Subject: Bench-top pipetting workstation for library preparation

Hello,

Our sequencing labs still prepare DNA libraries by hand, and the results vary with the person. We need an enclosed bench-top liquid handling workstation with four pipetting tips. We expect to take 150 a year.

It works in 96-well plates at 9 mm pitch and in tube racks at up to 18 mm, always four wells or tubes at once. The deck must take at least ten items of the standard 127.76 x 85.48 mm footprint, and have a place to rinse the tips. Each tip moves up and down on its own, finds the liquid surface and draws up to 450 microlitres. It must pick up and throw away standard conductive disposable tips, and also work with bare, rinsed needles down to the well floor. Crossing the deck from side to side may take 1.5 s.

Our benches allow 1150 mm of width with the machine closed, 1000 mm of depth with plug and hoses, 1100 mm of height and 140 kg. Supply is 230 V, 525 W at most.

Staff load it from the front while it runs, and from both sides when it is paused. It has to meet IEC 61010-1, so no driven part within reach may press with more than 150 N. A stop button must cut all motion, and no tip may sink when it does. A leak must never reach the mains parts. The machine's status should be readable from across the room.

A worn dispensing unit must be exchangeable at our site within an hour.

We aim at a build cost of 20,000 euros, with no more than 15,000 euros of tooling for the whole machine. How and where things are made is up to you.

Kind regards

---

**Ten plates, four tips, two pitches**

The deck gets a grid of holes, 33 by 32 mm, that takes plate supports four across and three deep, 132 and 96 mm apart, with a wash station beside them. The outermost wells then lie 264 mm left of the middle. An X travel of 530 mm takes the tips from 267 mm left to 263 mm right, which also reaches the wash wells at 260 mm. Y travels 294 mm.

Plates stand 130 mm above the bench, so a well's floor is at 133.7 mm. A lift of 175 mm brings the needle from 306 down to 131 mm, 2.7 mm more than it needs.

**Keeping the front open**

A gantry with a second rail at the front would carry the arm at both ends. But that rail must be aligned with the first across half a metre, and both ends must be driven. A cantilever arm on one rear beam avoids this if the rails bear it. Arm and head come to about 12 kg. Even with all of it 300 mm ahead of the rails, the moment is 12 x 9.81 x 0.3 = 35 N m. On two rails 88 mm apart that is 400 N a rail and 200 N a block, little for size 15 blocks, which are rated in kilonewtons. The beam is a closed aluminium extrusion, because the overhang twists it.

Hands and arm share the space, so the X motor is chosen by its stall force. A 0.6 N m stepper works through a 3:1 belt stage and a 16-tooth, 5 mm pitch pulley of 12.73 mm radius: 0.6 x 3 / 0.01273 = 141 N. A 1 N m motor would stall at 236 N and break the limit. At half torque, less friction, about 60 N is left, which accelerates 12 kg at 5 m/s². The Y motor, 0.42 N m on a 6.7 mm radius, stalls at 63 N.

**Four lifts in 9 mm slices**

At plate pitch each channel has 9 mm, so a channel is 8.8 mm thick: a 6.8 mm acetal block and a 2 mm stainless lid. No motor of useful torque fits there. Motors stacked on the head would add four times 185 g and their leads to the part that moves most. The four 35 mm lift motors therefore stand at the arm's root and turn four 4 mm square shafts along the arm. Each shaft carries a sliding brass pinion in its own channel, which drives a rack. The shafts lie 37 mm apart in height, since the motors are 35 mm square.

A lift motor stalls at 0.18 N m / 5 mm = 36 N. A lift weighs about 0.1 kg and carries 0.05 kg, together 1.5 N. The motor's detent of 0.015 N m holds 3 N, so a lift stays up without power or a brake. But 36 N can drive a bare needle into a hand: a light curtain in the open front must stop the lifts when someone reaches in. How fast, and how far ahead of the tips it must stand, has to be worked out.

Racks are aluminium, milled on all four sides because those sides guide them. The tip holder is acetal, which insulates the probe for capacitive level sensing. A tip being picked up raises a sleeve by 11 mm; at the top of the lift the channel block pushes the sleeve down again and strips the tip.

**Spreading the tips with one lever**

Four separate Y drives would allow any spacing, but the work only asks for even pitches. One slotted lever pivots on the rear channel and moves the other three by 11, 22 and 33 mm, so the pitch runs evenly from 9 to 20 mm. A small motor with a lead screw pushes the first channel. Its driver is set to 0.175 A, a quarter of what the motor bears, because the lever triples its push where two channels could pinch a finger. Each moving channel has its own size 9 rail, so that it cannot cock.

**Pumps, water and leaks**

Syringe pumps on the arm would have short tubes, but four at 2.2 kg would add 8.8 kg to it. They stand still instead, on a steel wall behind the deck. A 3.26 mm bore over a 60 mm stroke gives 500 microlitres. Each pump is a bought module held by four screws from the front. The wall carries eight; the right four serve the tips and the others are spares. A hand on the deck could reach their plungers, so a guard of 3 mm clear acrylic stands before them, bent back over the top and at both ends. Three screws in the deck free it when a pump is exchanged.

A drip tray lies under the manifolds and wash pump and drains through the rear cover. A foam seal closes the gap behind the deck. The wash drain leaves through the right shell, outside the electrics' bay. A loose hose would drip on whatever is below its water union, so neither union sits above the mains inlet or the vent slots. The nearer one is 182 mm right of the middle; less 6 mm for its nut, that is 40 mm beyond the inlet's edge at 136 mm.

**Skin and frame without moulds**

At 150 a year, moulds for end shells nearly a metre high would take the tooling money several times over. The shells are 4 mm flame-retardant ABS, routed and bent hot over forms. That asks for single-curved surfaces and slots that let each shell float 1.5 mm on its frame. The front of each shell is cut back for a tall acrylic lens with two boards of green and red LEDs behind it, which shows the status from afar. Sheet-metal brackets and covers are laser-cut and, where needed, folded; caps, duct, clamps and drip tray are sintered nylon. Tooling goes mainly into extrusion dies, bending forms and the forms for the lens bezels.

The side frames are 12 mm aluminium plate. The seats for deck and beam are milled in one set-up, so that the arm runs level over the plates. The deck is 12 mm aluminium, about 10 kg; in steel it would weigh 29 kg and use up the mass allowance.

The side doors are 5 mm acrylic on two friction hinges of 1.8 N m each. Held level, a door with its handle needs about 1.9 N m. Hinges of 1.2 N m would offer only 2.4, and once worn would drop the door on an arm. These offer 3.6 / 1.9 = 1.9 times the need.

**Stop circuit, leads and tubes**

The stop button and both door switches drop two relays in series. These cut the motors' 24 V and leave the logic on, so the encoders keep count. Power and data reach the arm through an energy chain behind the beam, and the head through flat flex. Each tip's tube has its slack in three places: a loop under the beam for X, a free run under the arm for Y, and a bow inside the arm for lift and span.

**Building it and getting back in**

Chassis, side frames, pump wall and deck come first, then pumps and fluidics, then the beam with rails and belts. The arm is dowelled to its carriage, and the channels go on the head before the square shafts are pushed through them. Hood, ends and panes close it. Supply, X driver and controller sit on a drawer that slides out at the back.

**Against the brief**

- Plate places: met, twelve. Seven supports come with the machine; ten plates need three more.
- Rinsing place: met. The wash station has a well for each tip, 3 mm inside the X travel.
- Pitch 9 to 18 mm: met, 9 to 20 mm.
- 450 microlitres: met, 500.
- Needle to the well floor: met, with 2.7 mm to spare.
- Liquid sensing, tip pick-up and stripping: to be tested. Pick-up has at most 36 N a tip.
- Crossing in 1.5 s: 1.2 s by calculation at 500 mm/s. The motor then turns at 1125 rpm, and its torque there is to be tested.
- Size: met. 1016 of 1150 mm wide over the handles, 890 of 1000 mm deep with plug and hoses, 960 of 1100 mm high. An opening door sweeps some 310 mm beyond the side.
- Mass: met, 125 of 140 kg.
- Power: met. The 350 W supply draws about 410 of the 525 W allowed, at 85% efficiency.
- Loading from the front while it runs: missed. Without a light curtain, bare needles can come down on a hand. With one, the lifts will wait as long as a hand is inside. Whether the labs can work with that is to be asked of the buyer.
- Loading from both sides when paused: met. An open door leaves 240 mm above the deck, and the tallest labware stands 90 mm above it.
- 150 N: not shown yet. Between any two neighbouring channels the lever triples the spreading motor's push. Before friction, its full 0.06 N m on a 2 mm lead would give 2π x 0.06 / 0.002 = 188 N, and so 565 N. At a quarter of the current it is 565 / 4 = 141 N, which the screw's friction lowers further. Whether the tips still spread is to be tested. The arm at stall in X presses with 141 N by calculation. A strong motor can use up that margin of 6%, so it is to be measured, and the driver's current lowered if the force comes out too high. The pumps' plungers are put at 150 N peak, right at the limit, so the clear guard keeps hands away from them. Both are to be tested. So are the blow from a moving arm and the rest of IEC 61010-1.
- Stop without sinking: met by calculation for a lift at rest, 3 N against 1.5 N. How far arm, head and lifts run on when they are cut off while moving is to be tested. The detent hardly brakes a moving lift; if one sinks on, its motor needs a brake.
- Leaks: to be tested. The water unions are at least 40 mm to the side of the mains inlet.
- Status lights and the one-hour pump exchange: to be tested.
- Cost and tooling: not costed, which must be done before release. Bent sheet, printed nylon and bought pumps, rails and motors serve the aim. The four spare pumps work against it and would go first.

Weak spots still open: tubes over a metre long between syringe and tip, whose effect on small volumes is to be tested; 0.2 mm between closed channels, against which their tolerances must be added up; and acrylic panes and plunger guard, which must not be wiped with alcohol. If the labs clean with it, these need another plastic.

The light curtain is not in the model below yet, and release waits for it.

design.py (build123d, millimetres) builds the pieces and their assembly, and ends with product, the parts list, where each made piece names the folder of its shop programs. Its other words: bodies: what moves as one, the first standing still; joins: how the copies of a body hold; joints: a tree, each at 0 in the pose drawn; stops: copies that meet at the end of a range; loops: pins that close a linkage; couples: gears, screws, belts and cables; cables: drawn only; order: each copy with the way it comes from, and how far; show: about six seconds of the product at work; along: threaded on before the wire is fixed; yearly: how many are made in a year; spec: the ratings, loads, sizes and flows of such a product; drives: what moves each axis; tools: tool points with their payload. Part 1 of 5:

FILE: design.py
"""Enclosed four-tip liquid handling workstation: deck, X beam, cantilever arm, variable-span head and syringe pumps."""
import math
from collections import defaultdict
from contextlib import contextmanager

from build123d import *

# x = 0 is the middle of the machine, y = 0 its front at the crossbar, z = 0 the bench.

X, Y, Z = Vector(1, 0, 0), Vector(0, 1, 0), Vector(0, 0, 1)
SIDES = (1, -1)
PITCH = {2: 0.4, 2.5: 0.45, 3: 0.5, 4: 0.7, 5: 0.8, 6: 1, 8: 1.25}  # ISO coarse threads
CLEAR = {2: 2.4, 2.5: 2.9, 3: 3.4, 4: 4.5, 5: 5.5, 6: 6.6}  # ISO 273 medium clearance holes

# Enclosure: one side outline, shared by shells, rims and frames
TOP, BOTTOM, REAR, STEP_Y, STEP_Z = 958, 24, 856, 680, 370
BOW_R, BOW_Z = 2150, 605  # the front is one arc, foremost at BOW_Z
TOP_R, CHIN_R, HEEL_R, STEP_R, THROAT_R = 100, 75, 110, 45, 20
BEND_FLAT = 6  # straight length between two hot bends
HALF, FRAME_T, SHELL_X, RIM_T = 272, 12, 464, 4
FRAME_X = HALF + FRAME_T
SKIN, LINER_T, SEAM, SHELL_SEAM_Z = 4, 2, 0.4, 425
RIM_W, RING_W, RING_FRONT, RING_T, PANE_T = 17, 24, 12, 6, 5
RING_X = SHELL_X - RING_T
RAIL_Z = (355, 395)  # the bar between side window and door
SCOOP = [(100, 470, 520), (150, 417, 470), (200, 378, 433), (250, 351, 403), (300, 334, 384), (350, 325, 372), (400, 323, 368), (450, 327, 370),
         (500, 337, 378), (550, 352, 391), (600, 370, 405), (650, 390, 421), (700, 411, 437), (750, 432, 453), (800, 451, 471), (850, 467, 491)]  # z, x of the pillar's edge, x of the lens's edge
BEZEL_X, BEZEL_T, LENS_SEAT, LENS_T = 314, 1.7, 22, 3  # the bezel is drawn down from 2 mm sheet
LENS_X, LENS_SCREW_Z = 443, (232, 655)
BEZEL_HOLD_X = 345  # two tooling holes in the bezel's flange, behind the pillar
TAPE_W, TAPE_T, LENS_TAPE_X = 8, 0.8, 455.5  # foam tape takes up what the formed bezel strays
LIGHT_WINDOW_X, LIGHT_WINDOW_Z, LIGHT_WINDOW_LIP = 455, (180, 745), 5  # in the bezel's floor, behind the lens
LAMP_Z, LAMP_BOX_L, LAMP_X, LAMP_INSET, LAMP_WALL = (312, 620), 298, (372, 438), (24.2, 40, 60), 2  # two light boxes a side
LAMP_BOARD_X, LAMP_L, LAMP_W, LAMP_HOLES, LED_PITCH, LEDS = 414, 280, 22, 210, 35, 8  # their boards
TAB, TAB_HOLE = (26, 52, 30), 44  # bonded blocks: along x, from the wall, along the wall
SHELL_FLOAT, RING_GAP = 1.5, 0.2  # what a hot-bent shell may stray on its frame; the cement round its end ring
SHELL_SCREW_Y = (260, 540)
FASCIA_Z, FASCIA_Y, CHEEK_T = 876, 200, 10
FASCIA_SCREWS, SILL_SCREWS = [(48, 895), (150, 938)], [(95, 72), (128, 48)]
TOP_CRESCENT, SILL_CRESCENT = (232, 50, 40, 32), (200, -45, -19, -26)  # half length; angles of tips, upper and lower middle
CREASE_R, CREASE_ANGLE, SILL_SLOPE, SILL_Y = 8, -13, 17, 148
BUTTON_Y, BUTTON_Z, BUTTON_D, BOSS_D, BOSS_L = 77, 44, 12, 24, 25
CROSSBAR_Z, CROSSBAR_D, CROSSBAR_PORTS, CROSSBAR_ROUND = (484, 590), 32, [(19, 497), (17, 578)], 0.5
LEDGE, LEDGE_T, LEDGE_SCREW, LEDGE_HOLE = 30, 4, 10, 18
SHORT_LEDGE = (262, (-121, 121), (-80, 80))  # length, pane screws, frame screws
LONG_LEDGE = (500, (-220, 0, 220), (-200, 200))
WINDOW_LEAN, WINDOW_H, WINDOW_AT = 3.4, 285, (14.5, 733)
REAR_Y, REAR_WINDOW_Z, REAR_LEDGE_Z, COVER_LEDGE_Z, ROOF_Y = 850, (560, 858), 708, 290, (200.5, 735.5)
VENT_T, VENT_Z, VENT_Y, VENT_SLOTS, VENT_ROWS = 2, (840, 866), 760, [(12, 135), (176, 240)], (-36, -10, 16, 42)
HINGE_Y, HINGE_X, HINGE_Z, HINGE_L, HINGE_HOLES, HINGE_LEAF, DOOR_OPEN = (155, 583), 470.5, 353.5, 84, 62, 12, 172  # the door folds right up, and a further push lays its handle on the side window
DOOR_GAP, HANDLE_X, HANDLE_Y, HANDLE_Z, HANDLE_D, HANDLE_L, HANDLE_POSTS, HANDLE_SINK = 2, 502, 352, 68, 12, 344, 264, 3
SIDE_RAIL, SIDE_RAIL_H, SIDE_RAIL_WALL, SIDE_RAIL_Z, RAIL_FOOT_T = 25, 45, 3, 378.5, 6  # it also backs the side window's lower edge
SIDE_RAIL_Y = (76, STEP_Y - SKIN - RAIL_FOOT_T)
RAIL_FOOT_X, RAIL_FOOT_Z, RAIL_FOOT_EDGE, WELD_LAND = 394, (330, 348), 9, 5  # the rail's foot lies flat on the shell's rear wall
CATCH, CATCH_SCREWS, STRIKE = (18, 40, 35), 28, (1, 30, 24)  # behind the handle's front post

# Frame, deck and beam
FRAME_INSET, FRAME_LAND, POST_HOLE = SKIN + SHELL_FLOAT, SKIN + 0.3, (56, 466)  # the shell lies on the frame only where it is screwed to its edge
FLOOR_Z, CHASSIS_T, CHASSIS_Y, CHASSIS_SCREW_Y, CHASSIS_SCREW_Z = BOTTOM + FRAME_LAND, 3, (152, 844), (200, 400, 600, 780), 52
FEET = [(s * 240, y) for s in SIDES for y in (178, 800)]
DECK_Z, DECK_T, DECK_Y, UPRIGHT_Y, DECK_SCREW_Y = 115, 12, (150, 689), 668, (180, 400, 640)
GRID_X, GRID_Y, GRID_Y0, GRID_D, GRID_DEPTH = 33, 32, 214, 5.2, 8  # takes 4 x 3 supports, 132 and 96 apart, beside the wash station
SEAT_CORNER, SEAT_RELIEF = 3, 8  # the frame's milled seats: the corners at the deck's ends, the relief at the beam's edge
FRONT_LAP, REAR_LAP = (40, 520, 570), (826, 340, 390)  # y of the lap, its foot and head
POST_Y, REAR_POST_Y, ROOF_RAIL_Z, LAP_SEAT_Y = 70, 798, 924, 20
BEAM_X, BEAM_Y, BEAM_Z, BEAM_WEB, BEAM_BACK, BEAM_WALL, BEAM_LIP = 371, (640, 706), (419, 573), 10, 9, 5, 615
BEAM_MID, BEAM_POST, BEAM_BOLT_Z = sum(BEAM_Z) / 2, 34, (440, 545)
BEAM_COVER_Y, BEAM_COVER_T, RUB_T, CAP_X, CAP_WALL = 595, 3, 2, 394, 3
BEAM_COVER_SCREWS, CAP_SCREW_Z = [(358, 430), (358, 486)], (434, 558)
WALL_Y, WALL_T, SHELF_Z, WALL_SCREW_Z = 693, 3, 378, (110, 330)
PUMPS, PUMP_W, PUMP_H, PUMP_Y, PUMP_Z, PUMP_STROKE, PUMP_LEAD = 8, 65, 254, 690, 116, 60, 2
PUMP_X = [(k - (PUMPS - 1) / 2) * PUMP_W for k in range(PUMPS)]
PUMP_HOLES = [(x, z) for x in (-27, 27) for z in (6, PUMP_H - 6)]
VALVE_Z, VALVE_PORT, SYRINGE_Y, FOLLOWER_Z, PUMP_SCREW_Y = 218, 21, -16, 110, 36  # on the pump, from the foot of its face
GUARD_X, GUARD_Y, GUARD_TOP, GUARD_T, GUARD_FOOT = 266, (650, 687), 311, 3, 25  # before the plungers, and under the valves and their tubes
GUARD_SCREWS = [(x, 634) for x in (-220, 0, 220)]
PLATE = (127.76, 85.48, 14.35)  # ANSI/SLAS microplate
LABWARE_Z, SUPPORT_T, SUPPORT_X, SUPPORT_Y = 130, 1.2, [k * GRID_X for k in (-4.5, 0.5, 5.5)], (230, 358, 454)
NEST_PLAY, NEST_FOOT_X, NEST_PINS = (0.05, 0.8), (46.5, 57), [(s * 1.5 * GRID_X, -s * GRID_Y / 2) for s in SIDES]  # play at the datum walls and at the far ones
NEST_PIN_L, LEAF_T, LEAF_W, LEAF_STUD, PLATE_CORNER = 20, 0.3, 6, -20, 3  # its pins and its corner spring
WASH_AT, MANIFOLD_AT, MANIFOLD_H = (266, 390), (100, 742), 17
DRIP_X, DRIP_WALL, DRIP_RIM, DRIP_DRAIN, PAD_Z = (-60, 240), 2.5, 18, (228, 383), SHELF_Z + 6  # the tray under all water fittings on the shelf
WASH_PUMP_AT, WASH_PUMP_HOLES, WASH_BRACKET_T = (-20, 800, PAD_Z + 40), 54, 3  # on the shelf, inside the rear cover
WASH_H, WASH_POOL_X, WASH_POOLS = 58, 12, [((-41, 34), 10), ((-4, 34), 36)]  # y and depth of the overflow and of the waste trough

# X axis
ARM_X, X_RANGE, CARRIAGE_HALF = -207, (-58, 472), 65
X_RAIL = dict(length=690, w=15, h=15, pitch=60, holes=12, screw=4, head=7.5, sink=5.3)  # profile rail, size 15
X_BLOCK = dict(length=61.4, w=34, h=28, gap=4.3, along=26, across=26, screw=4, deep=5)
X_RAIL_Z, X_BLOCK_X = (452, 540), (-34.3, 34.3)
X_PULLEY_X, X_BELT_Y, X_TEETH, X_BELT = 355, 627, 16, dict(pitch=5, w=15, back=1.1, land=0.57, tooth=2.06)  # HTD 5M
M3_BELT = dict(pitch=3, w=9, back=0.85, land=0.38, tooth=1.17)  # HTD 3M
BELT_TOOTH = ((-0.3, 0), (-0.18, 1), (0.18, 1), (0.3, 0))  # in pitches and tooth heights
REDUCER_TEETH, REDUCER_C, REDUCER_Y = (20, 60), 126.05, 690  # for a belt 375 long
MOTOR_PLATE, MOTOR_SLOTS, MOTOR_SLIDE = (60, 88, 6), (36, 73), 3  # the X motor slides so far each way to tension its belt
X_MOTOR_X, X_MOTOR_Y, IDLER_SLOT = REDUCER_C - X_PULLEY_X, BEAM_Y[1] + MOTOR_PLATE[2], (8, 3.5)
X_BUFFER, Y_BUFFER = (15, 15, 10), (10, 10, 6)  # diameter, height, stud
X_BUFFER_AT, X_STOP, X_STOP_Z = (607, 520), (24, 40, 18), 522
CHAIN_Y, CHAIN_R, CHAIN_LINK, CHAIN_END_X, CHAIN_END_L, CHAIN_END_SCREWS = 757, 38, (16.5, 15), 110, 25, (11, 20)  # the energy chain behind the beam
TROUGH_X, TROUGH_T, TROUGH_SCREWS = 190, 2, [(x, 530) for x in (-160, 0, 160)]
X_HOME, X_HOME_LEAD = (-312, 474.5), (-286, -175)  # 1.5 from the rail block; the lead enters the beam and leaves it
JACK_SPRING = (10.2, 13, 2)  # bore, diameter and fitted length of the wave spring under the jack shaft's head
MOTORS = {23: dict(side=56.4, length=41, holes=47.14, screw=5, pilot=38.1, shaft=6.35, out=24, encoder=18),  # NEMA faces
          17: dict(side=42.3, length=40, holes=31, screw=3, pilot=22, shaft=5, out=28, encoder=14),
          14: dict(side=35, length=34, holes=26, screw=3, pilot=22, shaft=5, out=22, encoder=7.5),
          11: dict(side=28, length=32, holes=23, screw=2.5, pilot=22, shaft=5, out=76, encoder=0)}

# Arm: x from its middle
ARM_HALF, ARM_Y, ARM_Z, ARM_SKIN, ARM_SLOT = 79, (88, 628), (430, 612), 1.5, (-32, 8, 122, 540)
ARM_BLEND = 5  # of the cover's upper edges
ARM_IN, ARM_SEAM_Z = ARM_HALF - ARM_SKIN, 594  # the left side is a panel of its own
HOUSING_Y, HOUSING_Z, HOUSING_KNEE, HOUSING_X, HOUSING_WALL, VENTS = (630, 690, 790), (686, 850), 705, 184, 3, 12
CARRIAGE_Y, ROOT_Y, ROOT_Z = (600, 612), (576, 588), (403, 602)
ROOT_BOLTS, ROOT_DOWELS = [(x, z) for x in (-54, -6, 42) for z in (410, 592)], [(-30, 410), (18, 592)]
ROOT_SLOT = (6, 4.06)  # the upper dowel lies in a slot that points at the lower one
SPINE_X, SPINE_WEB, SPINE_FLANGE, SPINE_Y, SPINE_Z = 55, 6, 8, (92, 588), (436, 602)
NOSE_Y, BULKHEAD_Y, PLATE_T = 92, 525, 8
SPINE_SCREW_Z, ROOT_SCREW_Z, ROOT_DOWEL_Z = (456, 516, 576), (466, 496, 542, 572), (452, 586)  # two 4 mm dowels level the spine
DOWEL_PRESS, DOWEL_SLIP, DOWEL_DEPTH, SPINE_DOWEL_Z = 2.98, 3.02, 5.5, 486  # 3 mm dowels line the lift shafts up with the Y rail
COVER_SCREW_Z, COVER_SCREW_Y, HATCH_Y = (440, 598), (110, 408, 556), (397, 590)
Y_RANGE = (0, 294)
Y_RAIL = dict(length=395, w=12, h=8, pitch=25, holes=16, screw=3, head=6, sink=4.5)  # miniature rail, size 12
Y_BLOCK = dict(length=34.7, w=27, h=13, gap=3, along=15, across=20, screw=3, deep=3.5)
Y_RAIL_Z, Y_BLOCK_Y, Y_HOME = 520, (145, 181), (144, 539)
Y_RAIL_Y, Y_BUFFER_Z = sum(Y_BLOCK_Y) / 2 + Y_RANGE[1] / 2, 560
FLEX_X, FLEX_Z, FLEX_Y, FLEX_SLIT = 49, (553, 578), (182, 339), 1.1  # the head's flat flex rolls between head plate and spine
Y_BELT_X, Y_BELT_Z, Y_TEETH, Y_MOTOR_Y, Y_IDLER_Y, Y_MOUNT_Z = 26, 596.5, 14, 554.5, 112, 573
TRAY_Z, TRAY_BOLTS = (602, 610), [(x, 603) for x in (-38, -22, 30, 56)]
HOUSING_SCREW_X, HOUSING_SCREW_Y, DUCT, CABLE_WAY = (-40, 150), 655, (28, 566, 683), (69.5, 579)

# Head: four channels at 9 to 20 pitch; the rear one is the datum
TIPS, TIP_PITCH, DATUM_Y, TIP_X, Z_STROKE, EJECT = 4, (9, 20), 195, -2, 175, 11
TIP_Y = [DATUM_Y - (TIPS - 1 - k) * TIP_PITCH[0] for k in range(TIPS)]
SPAN = (TIPS - 1) * (TIP_PITCH[1] - TIP_PITCH[0])
BLOCK_T, LID_T, BLOCK_X, BLOCK_Z = 8.8, 2, (-44, 7), (436, 596)
BLOCK_FACE = LID_T - BLOCK_T / 2
RACK_X, RACK_T, RACK_Z, RACK_TEETH_Z, MODULE, PINION_TEETH = (-24, -12), 5, (398, 776), (450, 752), 0.5, 20
RACK_PLAY, RACK_LAND, RACK_RELIEF = 0.06, 12, 5.3  # on each side of the rack; its way's two guiding lands, and the way's depth between them
PINION_R = MODULE * PINION_TEETH / 2
PINION_X, PINION_Z, SQUARE = RACK_X[0] + MODULE - PINION_R, (460, 497, 534, 571), 4
LEVER_STEP, LEVER_PIVOT_Z, PIN_Y = 35, 565, LID_T / 2
LEVER_PIN_Z = [LEVER_PIVOT_Z - (TIPS - 1 - k) * LEVER_STEP for k in range(TIPS)]
SPAN_RAIL = dict(length=75, w=9, h=6.5, pitch=20, holes=4, screw=3, head=6, sink=3.5)  # miniature rail, size 9, with a long preloaded block
SPAN_BLOCK = dict(length=39.9, w=20, h=10, gap=2, along=16, across=15, screw=3, deep=3)
SPAN_RAIL_Z, SPAN_RAIL_AHEAD, SEAT = (484, 520, 556), 16, 1  # a rail for each moving channel; rails and blocks lie in grooves SEAT deep
SEAT_ROOM, LIES_ON, HANGS_FROM = 0.2, -1, 1  # a rail lies on its groove's lower flank, a plate hangs from its block by the upper one; the other flank has room
CARRIER_X, CARRIER_HALF, CARRIER_SCREWS = (19.5, 27), (13, 17), [(13, s * 12) for s in SIDES]
DATUM_SCREWS, DATUM_DOWELS = [(-4, z) for z in (455, 490, 522)], [(-4, z) for z in (468, 510)]
LID_SCREWS = [(-38.5, 443), (-38.5, 513), (-38.5, 590), (-4, 575), *DATUM_SCREWS]
LID_SINK, DATUM_SINK = 2.7, 0.7  # the M2 screws end 0.1 inside the lid
ACETAL_PRESS = 2.95  # the hole for a 3 mm pin or switch
HEAD_X, HEAD_Z, END_PLATE_Y, END_PLATE_TOP = (35, 43), (436, 586), DATUM_Y + BLOCK_T / 2, 539
HEAD_Y = (NOSE_Y + PLATE_T + Y_BUFFER[1], BULKHEAD_Y - Y_BUFFER[1] - Y_RANGE[1])  # its edges meet the buffers
HEAD_SCREW_Z, HEAD_DOWEL_Z, SPAN_AT, SPAN_LEAD, NUT_HOLES = (450, 498), (464, 520), (21, 452), 2, 15
HALL, HALL_HOLE, HALL_Z, LIFT_HOME, SPAN_HALL = (3, 15), 3.05, 443, 15, (23, SPAN_RAIL_Z[1])  # a lift finds its zero LIFT_HOME down, clear of the ejector's stroke
HALL_X, HALL_WAY, HALL_GRIP = RACK_X[1] + 1.5, 3.2, 3.5
HOLDER_Z, HOLDER_SCREW_Z, EJECTOR_X, PORT_Z = 384, (418, 426), -31, 409
HOLDER_DOWEL_Z, HOLDER_DOWEL, HOLDER_DOWEL_DEPTH = (402, 432), (2.48, 2.5), 4  # 2.5 mm dowels aim the holder: their holes in rack and holder
SLEEVE_Z, SLEEVE_BORE, PROBE_Z, NEEDLE_Z = (321, 367), 5.2, 321, 306  # pushed down, the sleeve ends level with the probe
PROBE_RIBS, PROBE_WAIST, TIP_MOUTH, TIP_TAPER = (4.7, 5), ((3.6, 6.8), (7.9, 11)), 5.2, 2  # both ribs lie on the tip's taper of 2 degrees a side
PROBE_BORE, PROBE_PILOT, PROBE_RELIEF, PROBE_THREAD, PROBE_NOSE = 1.7, 7, 1.4, 8, 2
COLLAR, GLAND, PORT_DEPTH = (3.1, 1), 0.55, 6.5  # the needle's collar, the room for its O-ring, the flat-bottomed port
PROBE_STUD = PROBE_RELIEF + PROBE_THREAD + PROBE_NOSE
SEAL_Z, CONTACT_Z = HOLDER_Z + PROBE_PILOT + PROBE_STUD, HOLDER_Z + PROBE_PILOT / 2  # the probe's upper end; the sense contact

# Electrics
BOARD_T = 1.6
DRAWER_X, DRAWER_Y, DRAWER_T, DRAWER_SCREWS = (-205, 160), (500, 840), 4, [(-195, 830), (150, 830)]  # supply, X driver and controller slide out at the back
CONTROLLER, CONTROLLER_AT = (200, 100), (-80, 770)
ARM_BOARD, ARM_BOARD_AT = (200, 80), (50, 740)
SENSE_BOARD, SENSE_BOARD_AT = (46, 64), (14, 505)
CONTROLLER_PLUGS = {"supply": (85, 42), "x driver": (-16, 22), "arm": (-34, 22), "pumps": (-52, 22), "wash pump": (-70, 22), "fan": (-88, 22), "left light": (-84, -42), "left door": (-70, -42),
                    "stop button": (-58, -42), "right door": (-46, -42), "right light": (-34, -42), "x step": (-18, -42), "x home": (6, -42), "usb": (70, -42)}  # pin 1, on the board
ARM_PLUGS = {**{name: (21 * k - 88, -24) for k, name in enumerate(("lift 1", "lift 2", "lift 3", "lift 4", "span", "y"))}, "chain": (86, 33), "encoder": (42, -33), "sense": (57, -33), "home": (73, -33)}
SENSE_PLUGS = {"arm board": (-10, 27), "span home": (4, 27), **{f"tip {k + 1}": (10.5 * k - 17, -19) for k in range(TIPS)}, **{f"home {k + 1}": (10.5 * k - 18, -11) for k in range(TIPS)}}
LAMP_PLUG = (-2, 135)
SPACER, BOARD_EDGE, BOARD_POSTS = 5, 5, {CONTROLLER: [(-25, 34), (-25, -33)], ARM_BOARD: [(-32, -35), (24, -35)]}  # further posts, behind plugs and fuses
BUSH_D, BEARING_GRIP, IDLER_TOP = 12, 0.01, 3.2  # holes for cable bushes; what a bearing seat is under size; an idler's hub over its belt
SUPPLY_AT, SUPPLY_HOLES, DRIVER_AT, DRIVER_HOLES, EARTH_AT = (48, 560), (150, 50), (-140, 560), 112, (200, 750)
INLET_AT, FAN_AT, USB_AT = (110, 75), (-120, 80), (40, 70)
COVER_EARTH_AT, WALL_EARTH_AT, DECK_EARTH_AT, FRAME_EARTH_AT, TAG_T, TOOTHED_T = (170, 50), (200, 92), (200, 620), (760, 85), 0.8, 0.5
EARTH_FAN = {"inlet": 100, "supply": 215, "rear cover": 140, "pump wall": 255, "deck": 300, "right frame": 350, "left frame": 180}  # the way each tag points from the stud
CHAIN_D, BUNDLE_D, CHAIN_WAY = 8, 5, (140, 174)  # the arm's cable; the four tip tubes together; the cable's window in the tray
CHAIN_CLIP_X, BEAM_CLIP, BULKHEAD_CLIP_X, HEAD_CLIP_Y = 175, (-15, 626), 38, 190
X_LOOP_X, X_LOOP_Y, X_LOOP_R = -290, 578, 22  # the tubes' slack for X rolls under the beam: its far end, its return run, its bend
SLACK_X, SLACK_Y, SLACK_TOP, SLACK_R, SLACK_PITCH = 45, (118, 168), 496, 20, 2.6  # each lift's slack stands in a bow of its own between head plate and spine
WATER_PORTS, FRAME_WAY, BUTTON_WAY_Z = [(x, WASH_PUMP_AT[2] - 12) for x in (182, 205)], (300, 85), 62  # the ports lie beside the mains inlet and vent slots, never above them
WATER_UNION = dict(thread=8, across=11, nut=4, inside=8, cap=8, hose=5, bore=3)  # panel unions, whose cap nuts grip a hose on each side
DRAIN_UNION = dict(thread=12, across=15, nut=4, inside=11, cap=11, hose=8, bore=5)
DRAIN_X, DRAIN_FALL = 320, 20  # the drain leaves by the right shell's heel, so many degrees below its centre: outside the electrics' bay
CHASSIS_TOP, DECK_GAP, DECK_SEAL_T, DECK_SEAL_SQUEEZE = FLOOR_Z + CHASSIS_T, 3, 6, 1.3


# ---------------------------------------------------------------- features
def block(x, y, z, mode=Mode.ADD):
    """A box between two x, two y and two z."""
    with Locations((min(x), min(y), min(z))):
        Box(abs(x[1] - x[0]), abs(y[1] - y[0]), abs(z[1] - z[0]), align=Align.MIN, mode=mode)


def rod(points, way, d, length, mode=Mode.ADD):
    """Cylinders that start at points and run along way."""
    with Locations(*[Plane(Vector(p), z_dir=way) for p in points]):
        Cylinder(d / 2, length, align=(Align.CENTER, Align.CENTER, Align.MIN), mode=mode)


def drill(points, way, d, depth):
    rod(points, way, d, depth, Mode.SUBTRACT)


def blind(points, way, d, depth):
    """Holes that end in the drill's point."""
    drill(points, way, d, depth)
    with Locations(*[Plane(Vector(p) + way * depth, z_dir=way) for p in points]):
        Cone(d / 2, 0, 0.3 * d, align=(Align.CENTER, Align.CENTER, Align.MIN), mode=Mode.SUBTRACT)


def tap(points, way, d, depth):
    """Blind tapped holes: the thread at its major diameter, and the tap drill three pitches deeper."""
    drill(points, way, d, depth)
    drill(points, way, round(d - PITCH[d], 2), depth + 3 * PITCH[d])


def outline(corners):
    """A face through corners (u, v) or (u, v, radius)."""
    points, runs = [Vector(c[0], c[1]) for c in corners], []
    for k, corner in enumerate(corners):
        p = points[k]
        back, on = (points[k - 1] - p).normalized(), (points[(k + 1) % len(points)] - p).normalized()
        if len(corner) == 2 or (back + on).length < 1e-6:
            runs.append((p,))
            continue
        half, r = math.acos(back.dot(on)) / 2, corner[2]
        runs.append((p + back * r / math.tan(half), p + (back + on).normalized() * (r / math.sin(half) - r), p + on * r / math.tan(half)))
    return chained(runs)


def chained(runs):
    """A face from corner points and three-point arcs, joined by lines."""
    edges = []
    for run, following in zip(runs, runs[1:] + runs[:1]):
        if len(run) == 3:
            edges.append(Edge.make_three_point_arc(*run))
        if (run[-1] - following[0]).length > 1e-6:
            edges.append(Edge.make_line(run[-1], following[0]))
    face = Face(Wire(edges))
    return face if face.normal_at().Z > 0 else -face


def rectangle(u, v, radius=0):
    return outline([(a, b, radius) if radius else (a, b) for a, b in ((u[0], v[0]), (u[1], v[0]), (u[1], v[1]), (u[0], v[1]))])


def slot(at, width, u=0, v=0):
    """A slot in which a screw can move u or v each way."""
    return rectangle((at[0] - u - width / 2, at[0] + u + width / 2), (at[1] - v - width / 2, at[1] + v + width / 2), width / 2)


def polar(centre, radius, degrees):
    return Vector(centre[0] + radius * math.cos(math.radians(degrees)), centre[1] + radius * math.sin(math.radians(degrees)))


def tangents(circles):
    """For circles (u, v, r) passed anticlockwise, r < 0 where hollow: the outward direction of the line that leaves each."""
    pairs = zip(circles, circles[1:] + circles[:1])
    return [math.degrees(math.atan2(b[1] - a[1], b[0] - a[0]) - math.acos((a[2] - b[2]) / math.dist(a[:2], b[:2]))) for a, b in pairs]


def wrapped(circles, inset=0):
    """The face inside a line drawn taut round the circles."""
    angles, runs = tangents(circles), []
    for k, circle in enumerate(circles):
        sweep = (angles[k] - angles[k - 1]) % 360 - (360 if circle[2] < 0 else 0)
        runs.append(tuple(polar(circle, circle[2] - inset, angles[k - 1] + sweep * f) for f in (0, 0.5, 1)))
    return chained(runs)


def bent(path, t, r):
    """The section of a bent sheet: path is one face, the metal lies on its left, r is the inside radius."""
    points = [Vector(p) for p in path]
    ways = [(b - a).normalized() for a, b in zip(points, points[1:])]
    near, far = [], []
    for k, p in enumerate(points):
        a, b = ways[max(k - 1, 0)], ways[min(k, len(ways) - 1)]
        q, turn = p + Z.cross(a + b) * t / (1 + a.dot(b)), a.cross(b).Z
        near.append((p.X, p.Y, r + t * (turn > 0)) if abs(turn) > 1e-9 else (p.X, p.Y))
        far.append((q.X, q.Y, r + t * (turn < 0)) if abs(turn) > 1e-9 else (q.X, q.Y))
    return outline(near + far[::-1])


def prism(face, way, span, mode=Mode.ADD):
    """A section extruded along X (drawn in y, z), Y (in x, z) or Z (in x, y)."""
    plane = Plane.YZ if way == X else Plane.XZ if way == Y else Plane.XY
    extrude([f.moved(Pos(way * min(span)) * plane.location) for f in face.faces()], abs(span[1] - span[0]), dir=way, mode=mode)


def turned(profile, mode=Mode.ADD):
    """A revolve about Z of (diameter, z) corners."""
    revolve(outline([(d / 2, z) for d, z in profile]).moved(Plane.XZ.location), Axis.Z, mode=mode)


def pattern(u, v, at=(0, 0)):
    """The corners of a u by v hole pattern."""
    return [(at[0] + a * u / 2, at[1] + b * v / 2) for a in (-1, 1) for b in (-1, 1)]


def board_holes(size, at=(0, 0)):
    posts = [(at[0] + u, at[1] + v) for u, v in BOARD_POSTS.get(size, [])]
    return pattern(size[0] - 2 * BOARD_EDGE, size[1] - 2 * BOARD_EDGE, at) + posts


def clip_foot(d):
    """From a P-clip's loop to its screw."""
    return d / 2 + 6


def hexagon(across):
    return outline([tuple(polar((0, 0), across / math.sqrt(3), 60 * k))[:2] for k in range(6)])


def rail_holes(rail, middle=0):
    return [middle + (k - (rail["holes"] - 1) / 2) * rail["pitch"] for k in range(rail["holes"])]


def motor_holes(size, at=(0, 0)):
    return pattern(MOTORS[size]["holes"], MOTORS[size]["holes"], at)


def pitch_radius(belt, teeth):
    return belt["pitch"] * teeth / (2 * math.pi)


# ---------------------------------------------------------------- enclosure
def corner_behind_bow(radius, z):
    return (BOW_R - math.sqrt((BOW_R - radius) ** 2 + BEND_FLAT ** 2 - (z - BOW_Z) ** 2), z, radius)


BOW, BROW, CHIN = (BOW_R, BOW_Z, BOW_R), corner_behind_bow(TOP_R, TOP - TOP_R), corner_behind_bow(CHIN_R, BOTTOM + CHIN_R)
BACK_CORNERS = [(STEP_Y - HEEL_R, BOTTOM + HEEL_R, HEEL_R), (STEP_Y + THROAT_R, STEP_Z - THROAT_R, -THROAT_R),
                (REAR - STEP_R, STEP_Z + STEP_R, STEP_R), (REAR - TOP_R, TOP - TOP_R, TOP_R)]
CREASE = (*tuple(polar(CHIN, math.hypot(CHIN_R - CREASE_R, BEND_FLAT), 180 - CREASE_ANGLE))[:2], CREASE_R)
SILL_LOOP = [CREASE, CHIN, (300, BOTTOM + CREASE_R, CREASE_R), (*tuple(polar(CREASE, 240, SILL_SLOPE))[:2], CREASE_R)]


def side_outline(inset, front=0):
    """The side outline, inset all round, and its front by a further amount."""
    return wrapped([(y + front, z, r) for y, z, r in (BROW, BOW, CHIN)] + BACK_CORNERS, inset)


def bow_y(z, inset):
    return BOW_R - math.sqrt((BOW_R - inset) ** 2 - (z - BOW_Z) ** 2)


def on_bow(x, z, inset):
    """A place on the front, its y axis pointing inward."""
    return Pos(x, bow_y(z, inset), z) * Rot(-math.degrees(math.asin((z - BOW_Z) / (BOW_R - inset))), 0, 0)


def point(place, *local):
    return (place * Pos(*local)).position


def heading(place, way):
    return point(place, *way) - place.position


def radial(circle, curves, middle, depths):
    """A cutter whose sides are square to a bent wall; curves of (x, angle above the front) close its outline."""
    wires = []
    for depth in depths:
        reach = circle[2] - depth
        spots = [[Vector(x, *tuple(polar(circle, reach / math.cos(math.radians(a - middle)), 180 - a))[:2]) for x, a in curve] for curve in curves]
        edges = [Edge.make_spline(s) for s in spots if len(s) > 1]
        edges += [Edge.make_line(a[-1], b[0]) for a, b in zip(spots, spots[1:] + spots[:1])]
        wires.append(Wire(edges))
    return Solid.make_loft(wires, True)


def scoop(column, inset):
    """All that lies outboard of the pillar's edge (column 1) or the lens's edge (column 2)."""
    curve = [(row[column], math.degrees(math.asin((row[0] - BOW_Z) / (BOW_R - inset)))) for row in SCOOP]
    return radial(BOW, [curve, [(560, curve[-1][1])], [(560, curve[0][1])]], 0, (-10, 100))


def crescent(circle, half, tips, upper, lower):
    sides = [[(half * f, middle + (tips + end - middle) * f * f) for f in (-1, -0.5, 0, 0.5, 1)] for middle, end in ((upper, 0.7), (lower, -0.7))]
    return radial(circle, [sides[0], sides[1][::-1]], (tips + lower) / 2, (-2, 14))


def sector(circle, start, end, outer, inner):
    return chained([tuple(polar(circle, circle[2] - inset, 180 - a) for a in angles) for inset, angles in
                    ((outer, (start, (start + end) / 2, end)), (inner, (end, (start + end) / 2, start)))])


RAIL_FOOT_SCREWS = [(x, sum(RAIL_FOOT_Z) / 2) for x in (RAIL_FOOT_X + RAIL_FOOT_EDGE, RING_X - RAIL_FOOT_EDGE)]
HANDLE_POST_Y = [HANDLE_Y + s * HANDLE_POSTS / 2 for s in SIDES]
CATCH_AT = (RING_X - CATCH[0] / 2, min(HANDLE_POST_Y))
CATCH_HOLES = [(CATCH_AT[0], CATCH_AT[1] + s * CATCH_SCREWS / 2) for s in SIDES]
DRAIN_PORT = Pos(DRAIN_X, *BACK_CORNERS[0][:2]) * Rot(-90 - DRAIN_FALL, 0, 0) * Pos(0, 0, HEEL_R)  # on the heel's outside, z pointing out


def shell_band():
    with BuildPart() as shell:
        prism(side_outline(0) - side_outline(SKIN), X, (HALF + SEAM, SHELL_X))
        block((0, FRAME_X + SEAM), (BACK_CORNERS[0][0] - 10, 900), (0, SHELL_SEAM_Z), Mode.SUBTRACT)  # the side frame passes here
        block((0, 500), (REAR - 10, 900), (SHELL_SEAM_Z, SHELL_SEAM_Z + SEAM), Mode.SUBTRACT)  # the band is drawn round its end ring, and this butt seam is cemented last
        add(scoop(1, SKIN), mode=Mode.SUBTRACT)
        for y in SHELL_SCREW_Y:
            prism(slot((HALF + FRAME_T / 2, y), CLEAR[4], v=SHELL_FLOAT), Z, (0, TOP), Mode.SUBTRACT)
        drill([(x, STEP_Y, z) for x, z in RAIL_FOOT_SCREWS], -Y, CLEAR[4], SKIN)
        drill([(x, y, BOTTOM) for x, y in CATCH_HOLES], Z, CLEAR[4], SKIN)
    return shell.part


def make_right_shell():
    with BuildPart() as shell:
        add(shell_band())
        drill([point(DRAIN_PORT, 0, 0, 1)], heading(DRAIN_PORT, -Z), DRAIN_UNION["thread"] + 0.5, 2 * SKIN)
    return shell.part


def make_left_shell():
    with BuildPart() as shell:
        add(mirror_of(shell_band))
    return shell.part


def mirror_of(make):
    return make().mirror(Plane.YZ)


def bezel_section(z, edge, floor, wall):
    """The level section of the lens bezel: flange behind the pillar, slope, and the floor that the lens lies on."""
    flange, seat = bow_y(z, SKIN + TAPE_T), bow_y(z, LENS_SEAT)
    slip = BEZEL_T * math.tan(math.atan2(seat - flange, floor - edge) / 2) * (wall > 0)
    return [(BEZEL_X, flange + wall, z), (edge - slip, flange + wall, z), (floor - slip, seat + wall, z), (560, seat + wall, z)]


def lens_screws(s, inset):
    return [on_bow(s * LENS_X, z, LENS_SEAT) * Pos(0, inset - LENS_SEAT, 0) for z in LENS_SCREW_Z]


def bezel_holes(s):
    return lens_screws(s, LENS_SEAT) + [on_bow(s * BEZEL_HOLD_X, z, LENS_SEAT) * Pos(0, SKIN + TAPE_T - LENS_SEAT, 0) for z in LENS_SCREW_Z]


def bezel_loft():
    return Solid.make_loft([Wire.make_polygon(bezel_section(*row, 0) + bezel_section(*row, BEZEL_T)[::-1]) for row in SCOOP])


def light_window():
    """In x and z: the bezel's floor is open behind the lens, but for a lip and a tongue for each screw."""
    x, r = LIGHT_WINDOW_X, 3.1
    tongues = [c for z in LENS_SCREW_Z for c in ((x, z - 6, r), (LENS_X - 5, z - 6, r), (LENS_X - 5, z + 6, r), (x, z + 6, r))]
    edge = [(lens + LIGHT_WINDOW_LIP, z, 100) for z, _, lens in SCOOP if LIGHT_WINDOW_Z[0] < z < LIGHT_WINDOW_Z[1]]
    return outline([(x, LIGHT_WINDOW_Z[0], r), *tongues, (x, LIGHT_WINDOW_Z[1], r), *edge[::-1]])


def make_right_bezel():
    with BuildPart() as bezel:
        add(bezel_loft())
        block((SHELL_X - SEAM / 2, 600), (-50, 200), (0, TOP), Mode.SUBTRACT)
        for place in bezel_holes(1):
            drill([point(place, 0, -2, 0)], heading(place, Y), CLEAR[3], 8)
        prism(light_window(), Y, (0, 100), Mode.SUBTRACT)
    return bezel.part


def make_left_bezel():
    with BuildPart() as bezel:
        add(mirror_of(make_right_bezel))
    return bezel.part


def make_right_lens():
    with BuildPart() as lens:
        prism(sector(BOW, -12, 4.55, LENS_SEAT - LENS_T - TAPE_T, LENS_SEAT - TAPE_T), X, (BEZEL_X, SHELL_X))
        add(scoop(2, LENS_SEAT).moved(Pos(1.5, 0, 0)), mode=Mode.INTERSECT)
        for place in lens_screws(1, LENS_SEAT - 5):
            drill([place.position], heading(place, Y), CLEAR[3], 8)
    return lens.part


def make_left_lens():
    with BuildPart() as lens:
        add(mirror_of(make_right_lens))
    return lens.part


def lens_notch(low, high):
    """The room at the front that the bezel and lens take from a flat end piece; low and high are (z, inset)."""
    inner = [Vector(bow_y(z, inset), z) for z, inset in (*low, (BOW_Z, low[-1][1]), *high)]
    n = len(low)
    return chained([(Vector(-20, low[0][0]),), *[(p,) for p in inner[:n - 1]], tuple(inner[n - 1:n + 2]), *[(p,) for p in inner[n + 2:]], (Vector(-20, high[-1][0]),)])


def make_rim():
    with BuildPart() as rim:
        prism(side_outline(0) - side_outline(RIM_W) - lens_notch([(108, -1), (158, RIM_W - 2), (158, RIM_W + 2)], [(786, RIM_W + 2), (786, RIM_W - 2), (846, -1)]), X, (0, RIM_T))
    return rim.part


def side_opening(upper, gap=0):
    """The opening for the side window or for the door."""
    zone = rectangle((0, 900), (RAIL_Z[1] + gap, TOP)) if upper else rectangle((0, STEP_Y - RING_W - gap + 1), (0, RAIL_Z[0] - gap - (gap > 0) * 1))
    return (side_outline(RING_W + gap, RING_FRONT) & zone).faces()[0]


HINGE_SCREW_Y = [y + s * HINGE_HOLES / 2 for y in HINGE_Y for s in SIDES]


def make_end_ring():
    with BuildPart() as ring:
        behind = LENS_SEAT + BEZEL_T + 0.3
        notch = lens_notch([(97, 8), (125, 17), (155, behind)], [(792, behind), (825, 15), (853, 8)])
        prism(side_outline(SKIN + RING_GAP) - notch - side_opening(True) - side_opening(False), X, (0, RING_T))
        drill([(0, y, HINGE_Z + HINGE_LEAF) for y in HINGE_SCREW_Y], X, CLEAR[4], RING_T)
    return ring.part


def on_rear(z):
    return Pos(0, REAR - SKIN, z) * Rot(180, 0, 0)


FRAME_TABS = [*[on_bow(0, z, SKIN + 0.1) for z in (172, 314, 433, 760, 826)], on_rear(600), on_rear(833)]
WINDOW_TABS = [on_bow(0, 826, 18), on_rear(833), on_rear(455)]


def make_tab_block():
    """Bonded while it is screwed to a jig that stands for the frame or the window."""
    with BuildPart() as tab:
        block((0, TAB[0]), (0, TAB[1]), (-TAB[2] / 2, TAB[2] / 2))
        drill([(0, TAB_HOLE, 0)], X, 5, TAB[0])  # for an M4 heat-set insert
    return tab.part


def make_light_box():
    """A white trough whose mouth follows the front's arc: it holds the LEDs 30 behind the lens, and mixes their light."""
    with BuildPart() as box:
        (left, right), (rim, knee, floor) = LAMP_X, LAMP_INSET
        prism(bent([(RING_X, rim - 1), (RING_X, knee), (right, floor), (left, floor), (left, rim - 1)], LAMP_WALL, LAMP_WALL), Z, (-LAMP_BOX_L / 2, LAMP_BOX_L / 2))
        rod([(0, BOW_R, 0)], X, 2 * (BOW_R - rim), SHELL_X, Mode.INTERSECT)
        drill([(LAMP_BOARD_X, floor, s * LAMP_HOLES / 2) for s in SIDES], -Y, CLEAR[3], LAMP_WALL)
    return box.part


def make_side_window():
    with BuildPart() as pane:
        prism(side_opening(True, 0.5), X, (0, PANE_T))
        drill([point(tab, 0, TAB_HOLE, 0) for tab in WINDOW_TABS], X, 5, PANE_T)
    return pane.part


def make_door():
    with BuildPart() as door:
        prism(side_opening(False, DOOR_GAP), X, (0, PANE_T))
        drill([(0, y, HINGE_Z - HINGE_LEAF) for y in HINGE_SCREW_Y] + [(0, y, HANDLE_Z) for y in HANDLE_POST_Y], X, CLEAR[4], PANE_T)
    return door.part


def make_side_rail():
    with BuildPart() as rail:
        a, b, t = SIDE_RAIL / 2, SIDE_RAIL_H / 2, SIDE_RAIL_WALL
        prism(rectangle((-a, a), (-b, b)) - rectangle((t - a, a - t), (t - b, b - t)), Y, SIDE_RAIL_Y)
        drill([(-a, y, HINGE_Z + HINGE_LEAF - SIDE_RAIL_Z) for y in HINGE_SCREW_Y], X, CLEAR[4], SIDE_RAIL)
    return rail.part


def make_rail_foot():
    """Welded across the side rail's rear end: it leads the hinges' torque into the plane of the shell's rear wall."""
    with BuildPart() as foot:
        (low, knee), neck, top = RAIL_FOOT_Z, RING_X - SIDE_RAIL - WELD_LAND, SIDE_RAIL_Z + SIDE_RAIL_H / 2 + WELD_LAND
        prism(outline([(RAIL_FOOT_X, low, 6), (RING_X, low, 2), (RING_X, top, 2), (neck, top, 2), (neck, knee, 12), (RAIL_FOOT_X, knee, 6)]), Y, (0, RAIL_FOOT_T))
        drill([(x, 0, z) for x, z in RAIL_FOOT_SCREWS], Y, 4, RAIL_FOOT_T)
    return foot.part


def make_handle():
    with BuildPart() as bar:
        rod([(0, -HANDLE_L / 2, 0)], Y, HANDLE_D, HANDLE_L)
        posts = [(0, s * HANDLE_POSTS / 2, HANDLE_D / 2) for s in SIDES]
        drill(posts, -Z, 10.1, HANDLE_SINK)
        tap(posts, -Z, 4, 8.5)
    return bar.part


HANDLE_POST_L = HANDLE_X - HANDLE_D / 2 + HANDLE_SINK - SHELL_X


def make_handle_post():
    with BuildPart() as post:
        turned([(4.5, 0), (9.4, 0), (10, 0.3), (10, HANDLE_POST_L - 0.3), (9.4, HANDLE_POST_L), (4.5, HANDLE_POST_L)])
    return post.part


FASCIA_ANGLE = math.degrees(math.asin((FASCIA_Z - BROW[1]) / TOP_R))


def make_fascia():
    with BuildPart() as fascia:
        prism(sector(BROW, FASCIA_ANGLE, 90, 0, SKIN) + rectangle((BROW[0], FASCIA_Y), (TOP - SKIN, TOP)), X, (SEAM - HALF, HALF - SEAM))
        add(crescent(BROW, *TOP_CRESCENT), mode=Mode.SUBTRACT)
    return fascia.part


def make_fascia_cheek():
    with BuildPart() as cheek:
        zone = outline([(0, FASCIA_Z + 2), (POST_Y + 10, FASCIA_Z + 2), (120, ROOF_RAIL_Z, 20), (FASCIA_Y - 2, ROOF_RAIL_Z), (FASCIA_Y - 2, TOP), (0, TOP)])
        prism(side_outline(SKIN + 0.05) & zone, X, (0, CHEEK_T))
        drill([(0, y, z) for y, z in FASCIA_SCREWS], X, 5, CHEEK_T)
    return cheek.part


def liner(circle, half, tips, upper, lower):
    """The dark strip that closes a crescent from behind."""
    with BuildPart() as strip:
        prism(sector(circle, min(tips, lower) - 4, max(tips, upper) + 4, SKIN + 0.05, SKIN + 0.05 + LINER_T), X, (-half - 10, half + 10))
        if circle == CHIN:
            add(button_way(), mode=Mode.SUBTRACT)
    return strip.part


def make_fascia_liner():
    return liner(BROW, *TOP_CRESCENT)


def make_sill_liner():
    return liner(CHIN, *SILL_CRESCENT)


def sill_zone(back=0):
    """Ends the sill square to its top slope and to its bottom."""
    end = polar(CREASE, 79 - back, SILL_SLOPE)
    high, low = polar(tuple(end), 20, SILL_SLOPE + 90), polar(tuple(end), 2, SILL_SLOPE - 90)
    return outline([(0, 0), (SILL_Y - back, 0), (SILL_Y - back, low.Y - 5), (low.X, low.Y), (high.X, high.Y), (0, high.Y)])


def button_way():
    return radial(CHIN, [[(x, a)] for x, a in ((-7.5, -39), (7.5, -39), (7.5, -60), (-7.5, -60))], -50, (-2, 14))


def make_sill():
    with BuildPart() as sill:
        prism((wrapped(SILL_LOOP) - wrapped(SILL_LOOP, SKIN)) & sill_zone(), X, (SEAM - HALF, HALF - SEAM))
        add(crescent(CHIN, *SILL_CRESCENT), mode=Mode.SUBTRACT)
        add(button_way(), mode=Mode.SUBTRACT)
    return sill.part


def make_sill_cheek():
    with BuildPart() as cheek:
        prism(wrapped(SILL_LOOP, SKIN + 0.05) & sill_zone(2), X, (0, CHEEK_T))
        drill([(0, y, z) for y, z in SILL_SCREWS], X, 5, CHEEK_T)
    return cheek.part


def make_button_boss():
    """A collar on the sill's curve; its face is z = 0, and its tail ends blunt under the sill."""
    with BuildPart() as boss:
        turned([(BUTTON_D + 0.4, 0), (BOSS_D - 4, 0), (BOSS_D, -3), (BOSS_D + 4, -22), (BOSS_D + 2, -BOSS_L), (BUTTON_D + 0.4, -BOSS_L)])
        prism(hexagon(14.5), Z, (-BOSS_L, -2), Mode.SUBTRACT)  # keeps the switch's nut from turning
        drill([(-20, CHIN[1] - BUTTON_Z, BUTTON_Y - CHIN[0])], X, 2 * CHIN_R + 0.1, 40)
    return boss.part


def make_crossbar():
    """A hollow extrusion with two screw ports, and a lip behind the window."""
    with BuildPart() as bar:
        low, high = CROSSBAR_Z
        front = tuple(Vector(bow_y(z, 0), z) for z in (high, (low + high) / 2, low + 2))
        lip = [(front[2].X + 2, low), (CROSSBAR_D, low), (CROSSBAR_D, high), (10, high), (10, high + 9), (7, high + 9), (7, high)]
        section = chained([front, *[(Vector(p),) for p in lip]])
        roots = section.vertices().filter_by_position(Axis.Y, high - 1, high + 1).filter_by_position(Axis.X, 6, 11)
        section = section.fillet_2d(CROSSBAR_ROUND, section.vertices() - roots)  # the die rounds every outer corner
        section -= outline([(6.5, low + 20, 2), (CROSSBAR_D - 3, low + 20, 2), (CROSSBAR_D - 3, high - 19, 2), (3.5, high - 19, 2)])
        prism(section, X, (-HALF, HALF))
        for s in SIDES:
            tap([(s * HALF, y, z) for y, z in CROSSBAR_PORTS], -s * X, 5, 16)
    return bar.part


def ledge(length, pane_screws, frame_screws):
    """An angle along z: the pane lies on y = 0, the side frame on x = 0."""
    with BuildPart() as angle:
        prism(outline([(0, 0), (LEDGE, 0), (LEDGE, LEDGE_T), (LEDGE_T, LEDGE_T), (LEDGE_T, LEDGE), (0, LEDGE)]), Z, (-length / 2, length / 2))
        drill([(LEDGE_SCREW, 0, z) for z in pane_screws], Y, 4, LEDGE_T)
        drill([(0, LEDGE_HOLE, z) for z in frame_screws], X, CLEAR[4], LEDGE_T)
    return angle.part


def make_short_ledge():
    return ledge(*SHORT_LEDGE)


def make_long_ledge():
    return ledge(*LONG_LEDGE)


# Each pane's seat: the middle of its inner face, y pointing inward
FRONT_SEAT = Pos(0, *WINDOW_AT) * Rot(-WINDOW_LEAN, 0, 0)
REAR_SEAT = Pos(0, REAR_Y, REAR_LEDGE_Z) * Rot(180, 0, 0)
COVER_SEAT = Pos(0, REAR_Y, COVER_LEDGE_Z) * Rot(180, 0, 0)
ROOF_SEAT = Pos(0, sum(ROOF_Y) / 2, TOP - PANE_T) * Rot(-90, 0, 0)

SEATS = [(FRONT_SEAT, SHORT_LEDGE), (REAR_SEAT, SHORT_LEDGE), (COVER_SEAT, LONG_LEDGE), (ROOF_SEAT, LONG_LEDGE)]


def pane_screws(sizes, y):
    return [(s * (HALF - LEDGE_SCREW), y, z) for s in SIDES for z in sizes[1]]


def pane(z, sizes):
    with BuildPart() as sheet:
        block((SEAM - HALF, HALF - SEAM), (-PANE_T, 0), z)
        drill(pane_screws(sizes, 0), -Y, 5, PANE_T)
    return sheet.part


def make_front_window():
    return pane((-WINDOW_H / 2, WINDOW_H / 2 - 1), SHORT_LEDGE)


def make_rear_window():
    return pane([REAR_LEDGE_Z - z for z in REAR_WINDOW_Z], SHORT_LEDGE)


def make_roof():
    return pane([y - sum(ROOF_Y) / 2 for y in ROOF_Y], LONG_LEDGE)


# The vent panel's slope: the middle of its outer face, y pointing inward, z down the slope
VENT_SLOPE = Pos(0, (VENT_Y + REAR_Y) / 2, (TOP + VENT_Z[1]) / 2) * Rot(180 + math.degrees(math.atan2(REAR_Y - VENT_Y, TOP - VENT_Z[1])), 0, 0)
VENT_SCREWS = [point(VENT_SLOPE, 0, 16, z) for z in (-22, 22)]


def make_vent_panel():
    with BuildPart() as details:
        for s in SIDES:
            prism(bent([(s * (HALF - 10), 0), (s * HALF, 0), (s * HALF, 25)][::s], VENT_T, VENT_T), Z, (-34, 34))
    with BuildPart() as cuts:
        for s in SIDES:
            block((s * (HALF - 7), s * 280), (-1, 4), (-37, 37))  # bend relief
            for x in VENT_SLOTS:
                for z in VENT_ROWS:
                    prism(rectangle(sorted(s * v for v in x), (z - 6, z + 6), 5), Y, (-1, 4))
    with BuildPart() as panel:
        prism(bent([(REAR_Y, VENT_Z[0]), (REAR_Y, VENT_Z[1]), (VENT_Y, TOP), (ROOF_Y[1] + 0.5, TOP)], VENT_T, VENT_T), X, (SEAM - HALF, HALF - SEAM))
        add(cuts.part.moved(VENT_SLOPE), mode=Mode.SUBTRACT)
        add(details.part.moved(VENT_SLOPE))
        drill([p - X * 300 for p in VENT_SCREWS], X, CLEAR[4], 600)
    return panel.part


def make_rear_cover():
    with BuildPart() as cover:
        block((SEAM - HALF, HALF - SEAM), (0, 1.5), (FLOOR_Z, REAR_WINDOW_Z[0] - 0.5))
        drill([(x, 0, COVER_LEDGE_Z + z) for x, _, z in pane_screws(LONG_LEDGE, 0)], Y, CLEAR[4], 2)
        x, z = INLET_AT
        prism(rectangle((x - 23.8, x + 23.8), (z - 13.9, z + 13.9), 1), Y, (0, 2), Mode.SUBTRACT)  # IEC 60320 C14 inlet with switch and fuse
        drill([(x, 0, z + s * 20) for s in SIDES] + [(u, 0, v) for u, v in pattern(50, 50, FAN_AT)], Y, CLEAR[3], 2)
        drill([(USB_AT[0], 0, USB_AT[1])], Y, 22.2, 2)
        drill([(x, 0, z) for x, z in WATER_PORTS], Y, WATER_UNION["thread"] + 0.3, 2)
        drill([(DRIP_DRAIN[0], 0, DRIP_DRAIN[1])], Y, BUSH_D, 2)
        drill([(COVER_EARTH_AT[0], 0, COVER_EARTH_AT[1])], Y, CLEAR[4], 2)
        for k in range(-3, 4):
            for (x, z), half in ((FAN_AT, 20), ((0, 260), 120)):
                prism(rectangle((x - half, x + half), (z + 7 * k - 2, z + 7 * k + 2), 1.5), Y, (0, 2), Mode.SUBTRACT)
    return cover.part


# ---------------------------------------------------------------- frame
def frame_holes(upper):
    """Holes through the side frame or the hood frame, which meet at the laps."""
    tapped = [point(seat, 0, LEDGE_HOLE, z) for seat, sizes in SEATS for z in sizes[2]] + VENT_SCREWS + [Vector(0, WALL_Y + 16, z) for z in WALL_SCREW_Z] + [Vector(0, *FRAME_EARTH_AT)]
    floating = [point(tab, 0, TAB_HOLE, 0) for tab in FRAME_TABS] + [Vector(0, *POST_HOLE)]
    for points, d in ((tapped, 4), (floating, 4 + 2 * SHELL_FLOAT), ([Vector(0, y, z) for y, z in FASCIA_SCREWS + SILL_SCREWS], CLEAR[4]),
                      ([Vector(0, y, z) for y, z in CROSSBAR_PORTS], CLEAR[5]), ([Vector(0, y, CHASSIS_SCREW_Z) for y in CHASSIS_SCREW_Y], 5)):
        if mine := [p for p in points if (p.Z > (FRONT_LAP if p.Y < 400 else REAR_LAP)[2]) == upper]:
            drill(mine, X, d, FRAME_T)


def lap_screws(lap, y):
    return [(FRAME_T / 2, y, z) for z in (lap[1] + 12, lap[2] - 12)]


def make_side_frame(stock=0):
    """Base strip, front post and the upright that carries the beam. The seats of deck and beam are milled; stock is what the blank has on them."""
    with BuildPart() as frame:
        rear, seat = REAR - FRAME_INSET, DECK_Z - DECK_T
        (front_y, front_low, front_high), (rear_y, rear_low, rear_high) = FRONT_LAP, REAR_LAP
        shape = outline([(-10, FLOOR_Z - 10), (230, FLOOR_Z - 10), (230, FLOOR_Z), (rear, FLOOR_Z, 6), (rear, rear_low), (rear_y, rear_low), (rear_y, rear_high),
                         (BEAM_Y[1] + BEAM_POST, rear_high, 15), (BEAM_Y[1] + BEAM_POST, 560, 8), (BEAM_Y[1] - stock, 560), (BEAM_Y[1] - stock, BEAM_Z[0] + stock),
                         (UPRIGHT_Y, BEAM_Z[0] + stock, 6), (UPRIGHT_Y, seat + stock, SEAT_CORNER), (145, seat + stock, SEAT_CORNER), (POST_Y, 425, 200),
                         (POST_Y, front_low), (front_y, front_low), (front_y, front_high), (-10, front_high)])
        shape -= rectangle((-20, 240), (0, 600)) - side_outline(FRAME_INSET)
        for _, y, z in lap_screws(FRONT_LAP, LAP_SEAT_Y):
            shape -= rectangle((-10, y), (z - 6, z + 6), 1)  # room for the screw's head, behind the crossbar's end
        prism(shape, X, (0, FRAME_T))
        frame_holes(False)
        drill([(0, BEAM_Y[1], BEAM_Z[0])], X, SEAT_RELIEF, FRAME_T)
        drill([(0, *FRAME_WAY)], X, BUSH_D, FRAME_T)  # the leads of light and door switch
        tap([(FRAME_T / 2, y, seat) for y in DECK_SCREW_Y], -Z, 4, 12)
        tap([(FRAME_T / 2, y, FLOOR_Z) for y in SHELL_SCREW_Y], Z, 4, 10)
        tap(lap_screws(REAR_LAP, rear_y), -Y, 5, 14)
        drill(lap_screws(FRONT_LAP, LAP_SEAT_Y), Y, CLEAR[5], front_y - LAP_SEAT_Y)
        drill([(FRAME_T / 2, BEAM_Y[1], z) for z in BEAM_BOLT_Z], Y, CLEAR[6], BEAM_POST)
    return frame.part


def make_hood_frame():
    """Upper front post, roof rail and rear post."""
    with BuildPart() as frame:
        (front_y, front_low, front_high), (rear_y, rear_low, rear_high) = FRONT_LAP, REAR_LAP
        shape = side_outline(FRAME_INSET) + rectangle((REAR_POST_Y, REAR - FRAME_INSET), (rear_low, 500))
        shape += [rectangle((y - 12, y + 12), (TOP - 20, TOP - FRAME_LAND)) for y in SHELL_SCREW_Y]
        shape -= outline([(-10, 0), (-10, front_high), (front_y, front_high), (front_y, front_low + 0.3), (POST_Y, front_low + 0.3), (POST_Y, 620), (88, 880, 20), (120, ROOF_RAIL_Z, 20),
                          (748, ROOF_RAIL_Z, 15), (REAR_POST_Y, 872, 15), (REAR_POST_Y, rear_high), (rear_y, rear_high), (rear_y, rear_low + 0.3), (900, rear_low + 0.3), (900, 0)])
        prism(shape, X, (0, FRAME_T))
        frame_holes(True)
        tap(lap_screws(FRONT_LAP, front_y), Y, 5, 18)
        drill(lap_screws(REAR_LAP, rear_y), Y, CLEAR[5], REAR - rear_y)
        tap([(FRAME_T / 2, y, TOP - FRAME_LAND) for y in SHELL_SCREW_Y], -Z, 4, 10)
    return frame.part


def make_chassis():
    with BuildPart() as tray:
        t, (front, rear) = CHASSIS_T, CHASSIS_Y
        prism(bent([(-HALF, 66), (-HALF, FLOOR_Z), (HALF, FLOOR_Z), (HALF, 66)], t, t), Y, (front + 12, 812))
        prism(bent([(front, 98), (front, FLOOR_Z), (rear, FLOOR_Z)], t, t), X, (12 - HALF, HALF - 12))
        drill([(-300, y, CHASSIS_SCREW_Z) for y in CHASSIS_SCREW_Y], X, CLEAR[5], 600)
        drill([(0, front, BUTTON_WAY_Z)], Y, BUSH_D, t)
        for points, d in ((FEET, 10.5), (DRAWER_SCREWS, 4), ([EARTH_AT], CLEAR[4])):
            drill([(x, y, FLOOR_Z) for x, y in points], Z, d, t)
    return tray.part


DRIVER_SCREWS, COUNTERSUNK_M4 = [(DRIVER_AT[0] + s * DRIVER_HOLES / 2, DRIVER_AT[1]) for s in SIDES], 9


def make_drawer():
    with BuildPart() as plate:
        prism(rectangle(DRAWER_X, DRAWER_Y, 6), Z, (0, DRAWER_T))
        for points, d in ((pattern(*SUPPLY_HOLES, SUPPLY_AT) + DRAWER_SCREWS, CLEAR[4]), (DRIVER_SCREWS, 4), (board_holes(CONTROLLER, CONTROLLER_AT), 3)):
            drill([(x, y, 0) for x, y in points], Z, d, DRAWER_T)
        with Locations(*pattern(*SUPPLY_HOLES, SUPPLY_AT)):
            Cone(COUNTERSUNK_M4 / 2, 0, COUNTERSUNK_M4 / 2, align=(Align.CENTER, Align.CENTER, Align.MIN), mode=Mode.SUBTRACT)
    return plate.part


MANIFOLD_SCREWS = [(MANIFOLD_AT[0] + s * 30, MANIFOLD_AT[1] + 9) for s in SIDES]
BRACKET_SCREWS = [(WASH_PUMP_AT[0] + s * 24, WASH_PUMP_AT[1] - 20) for s in SIDES]
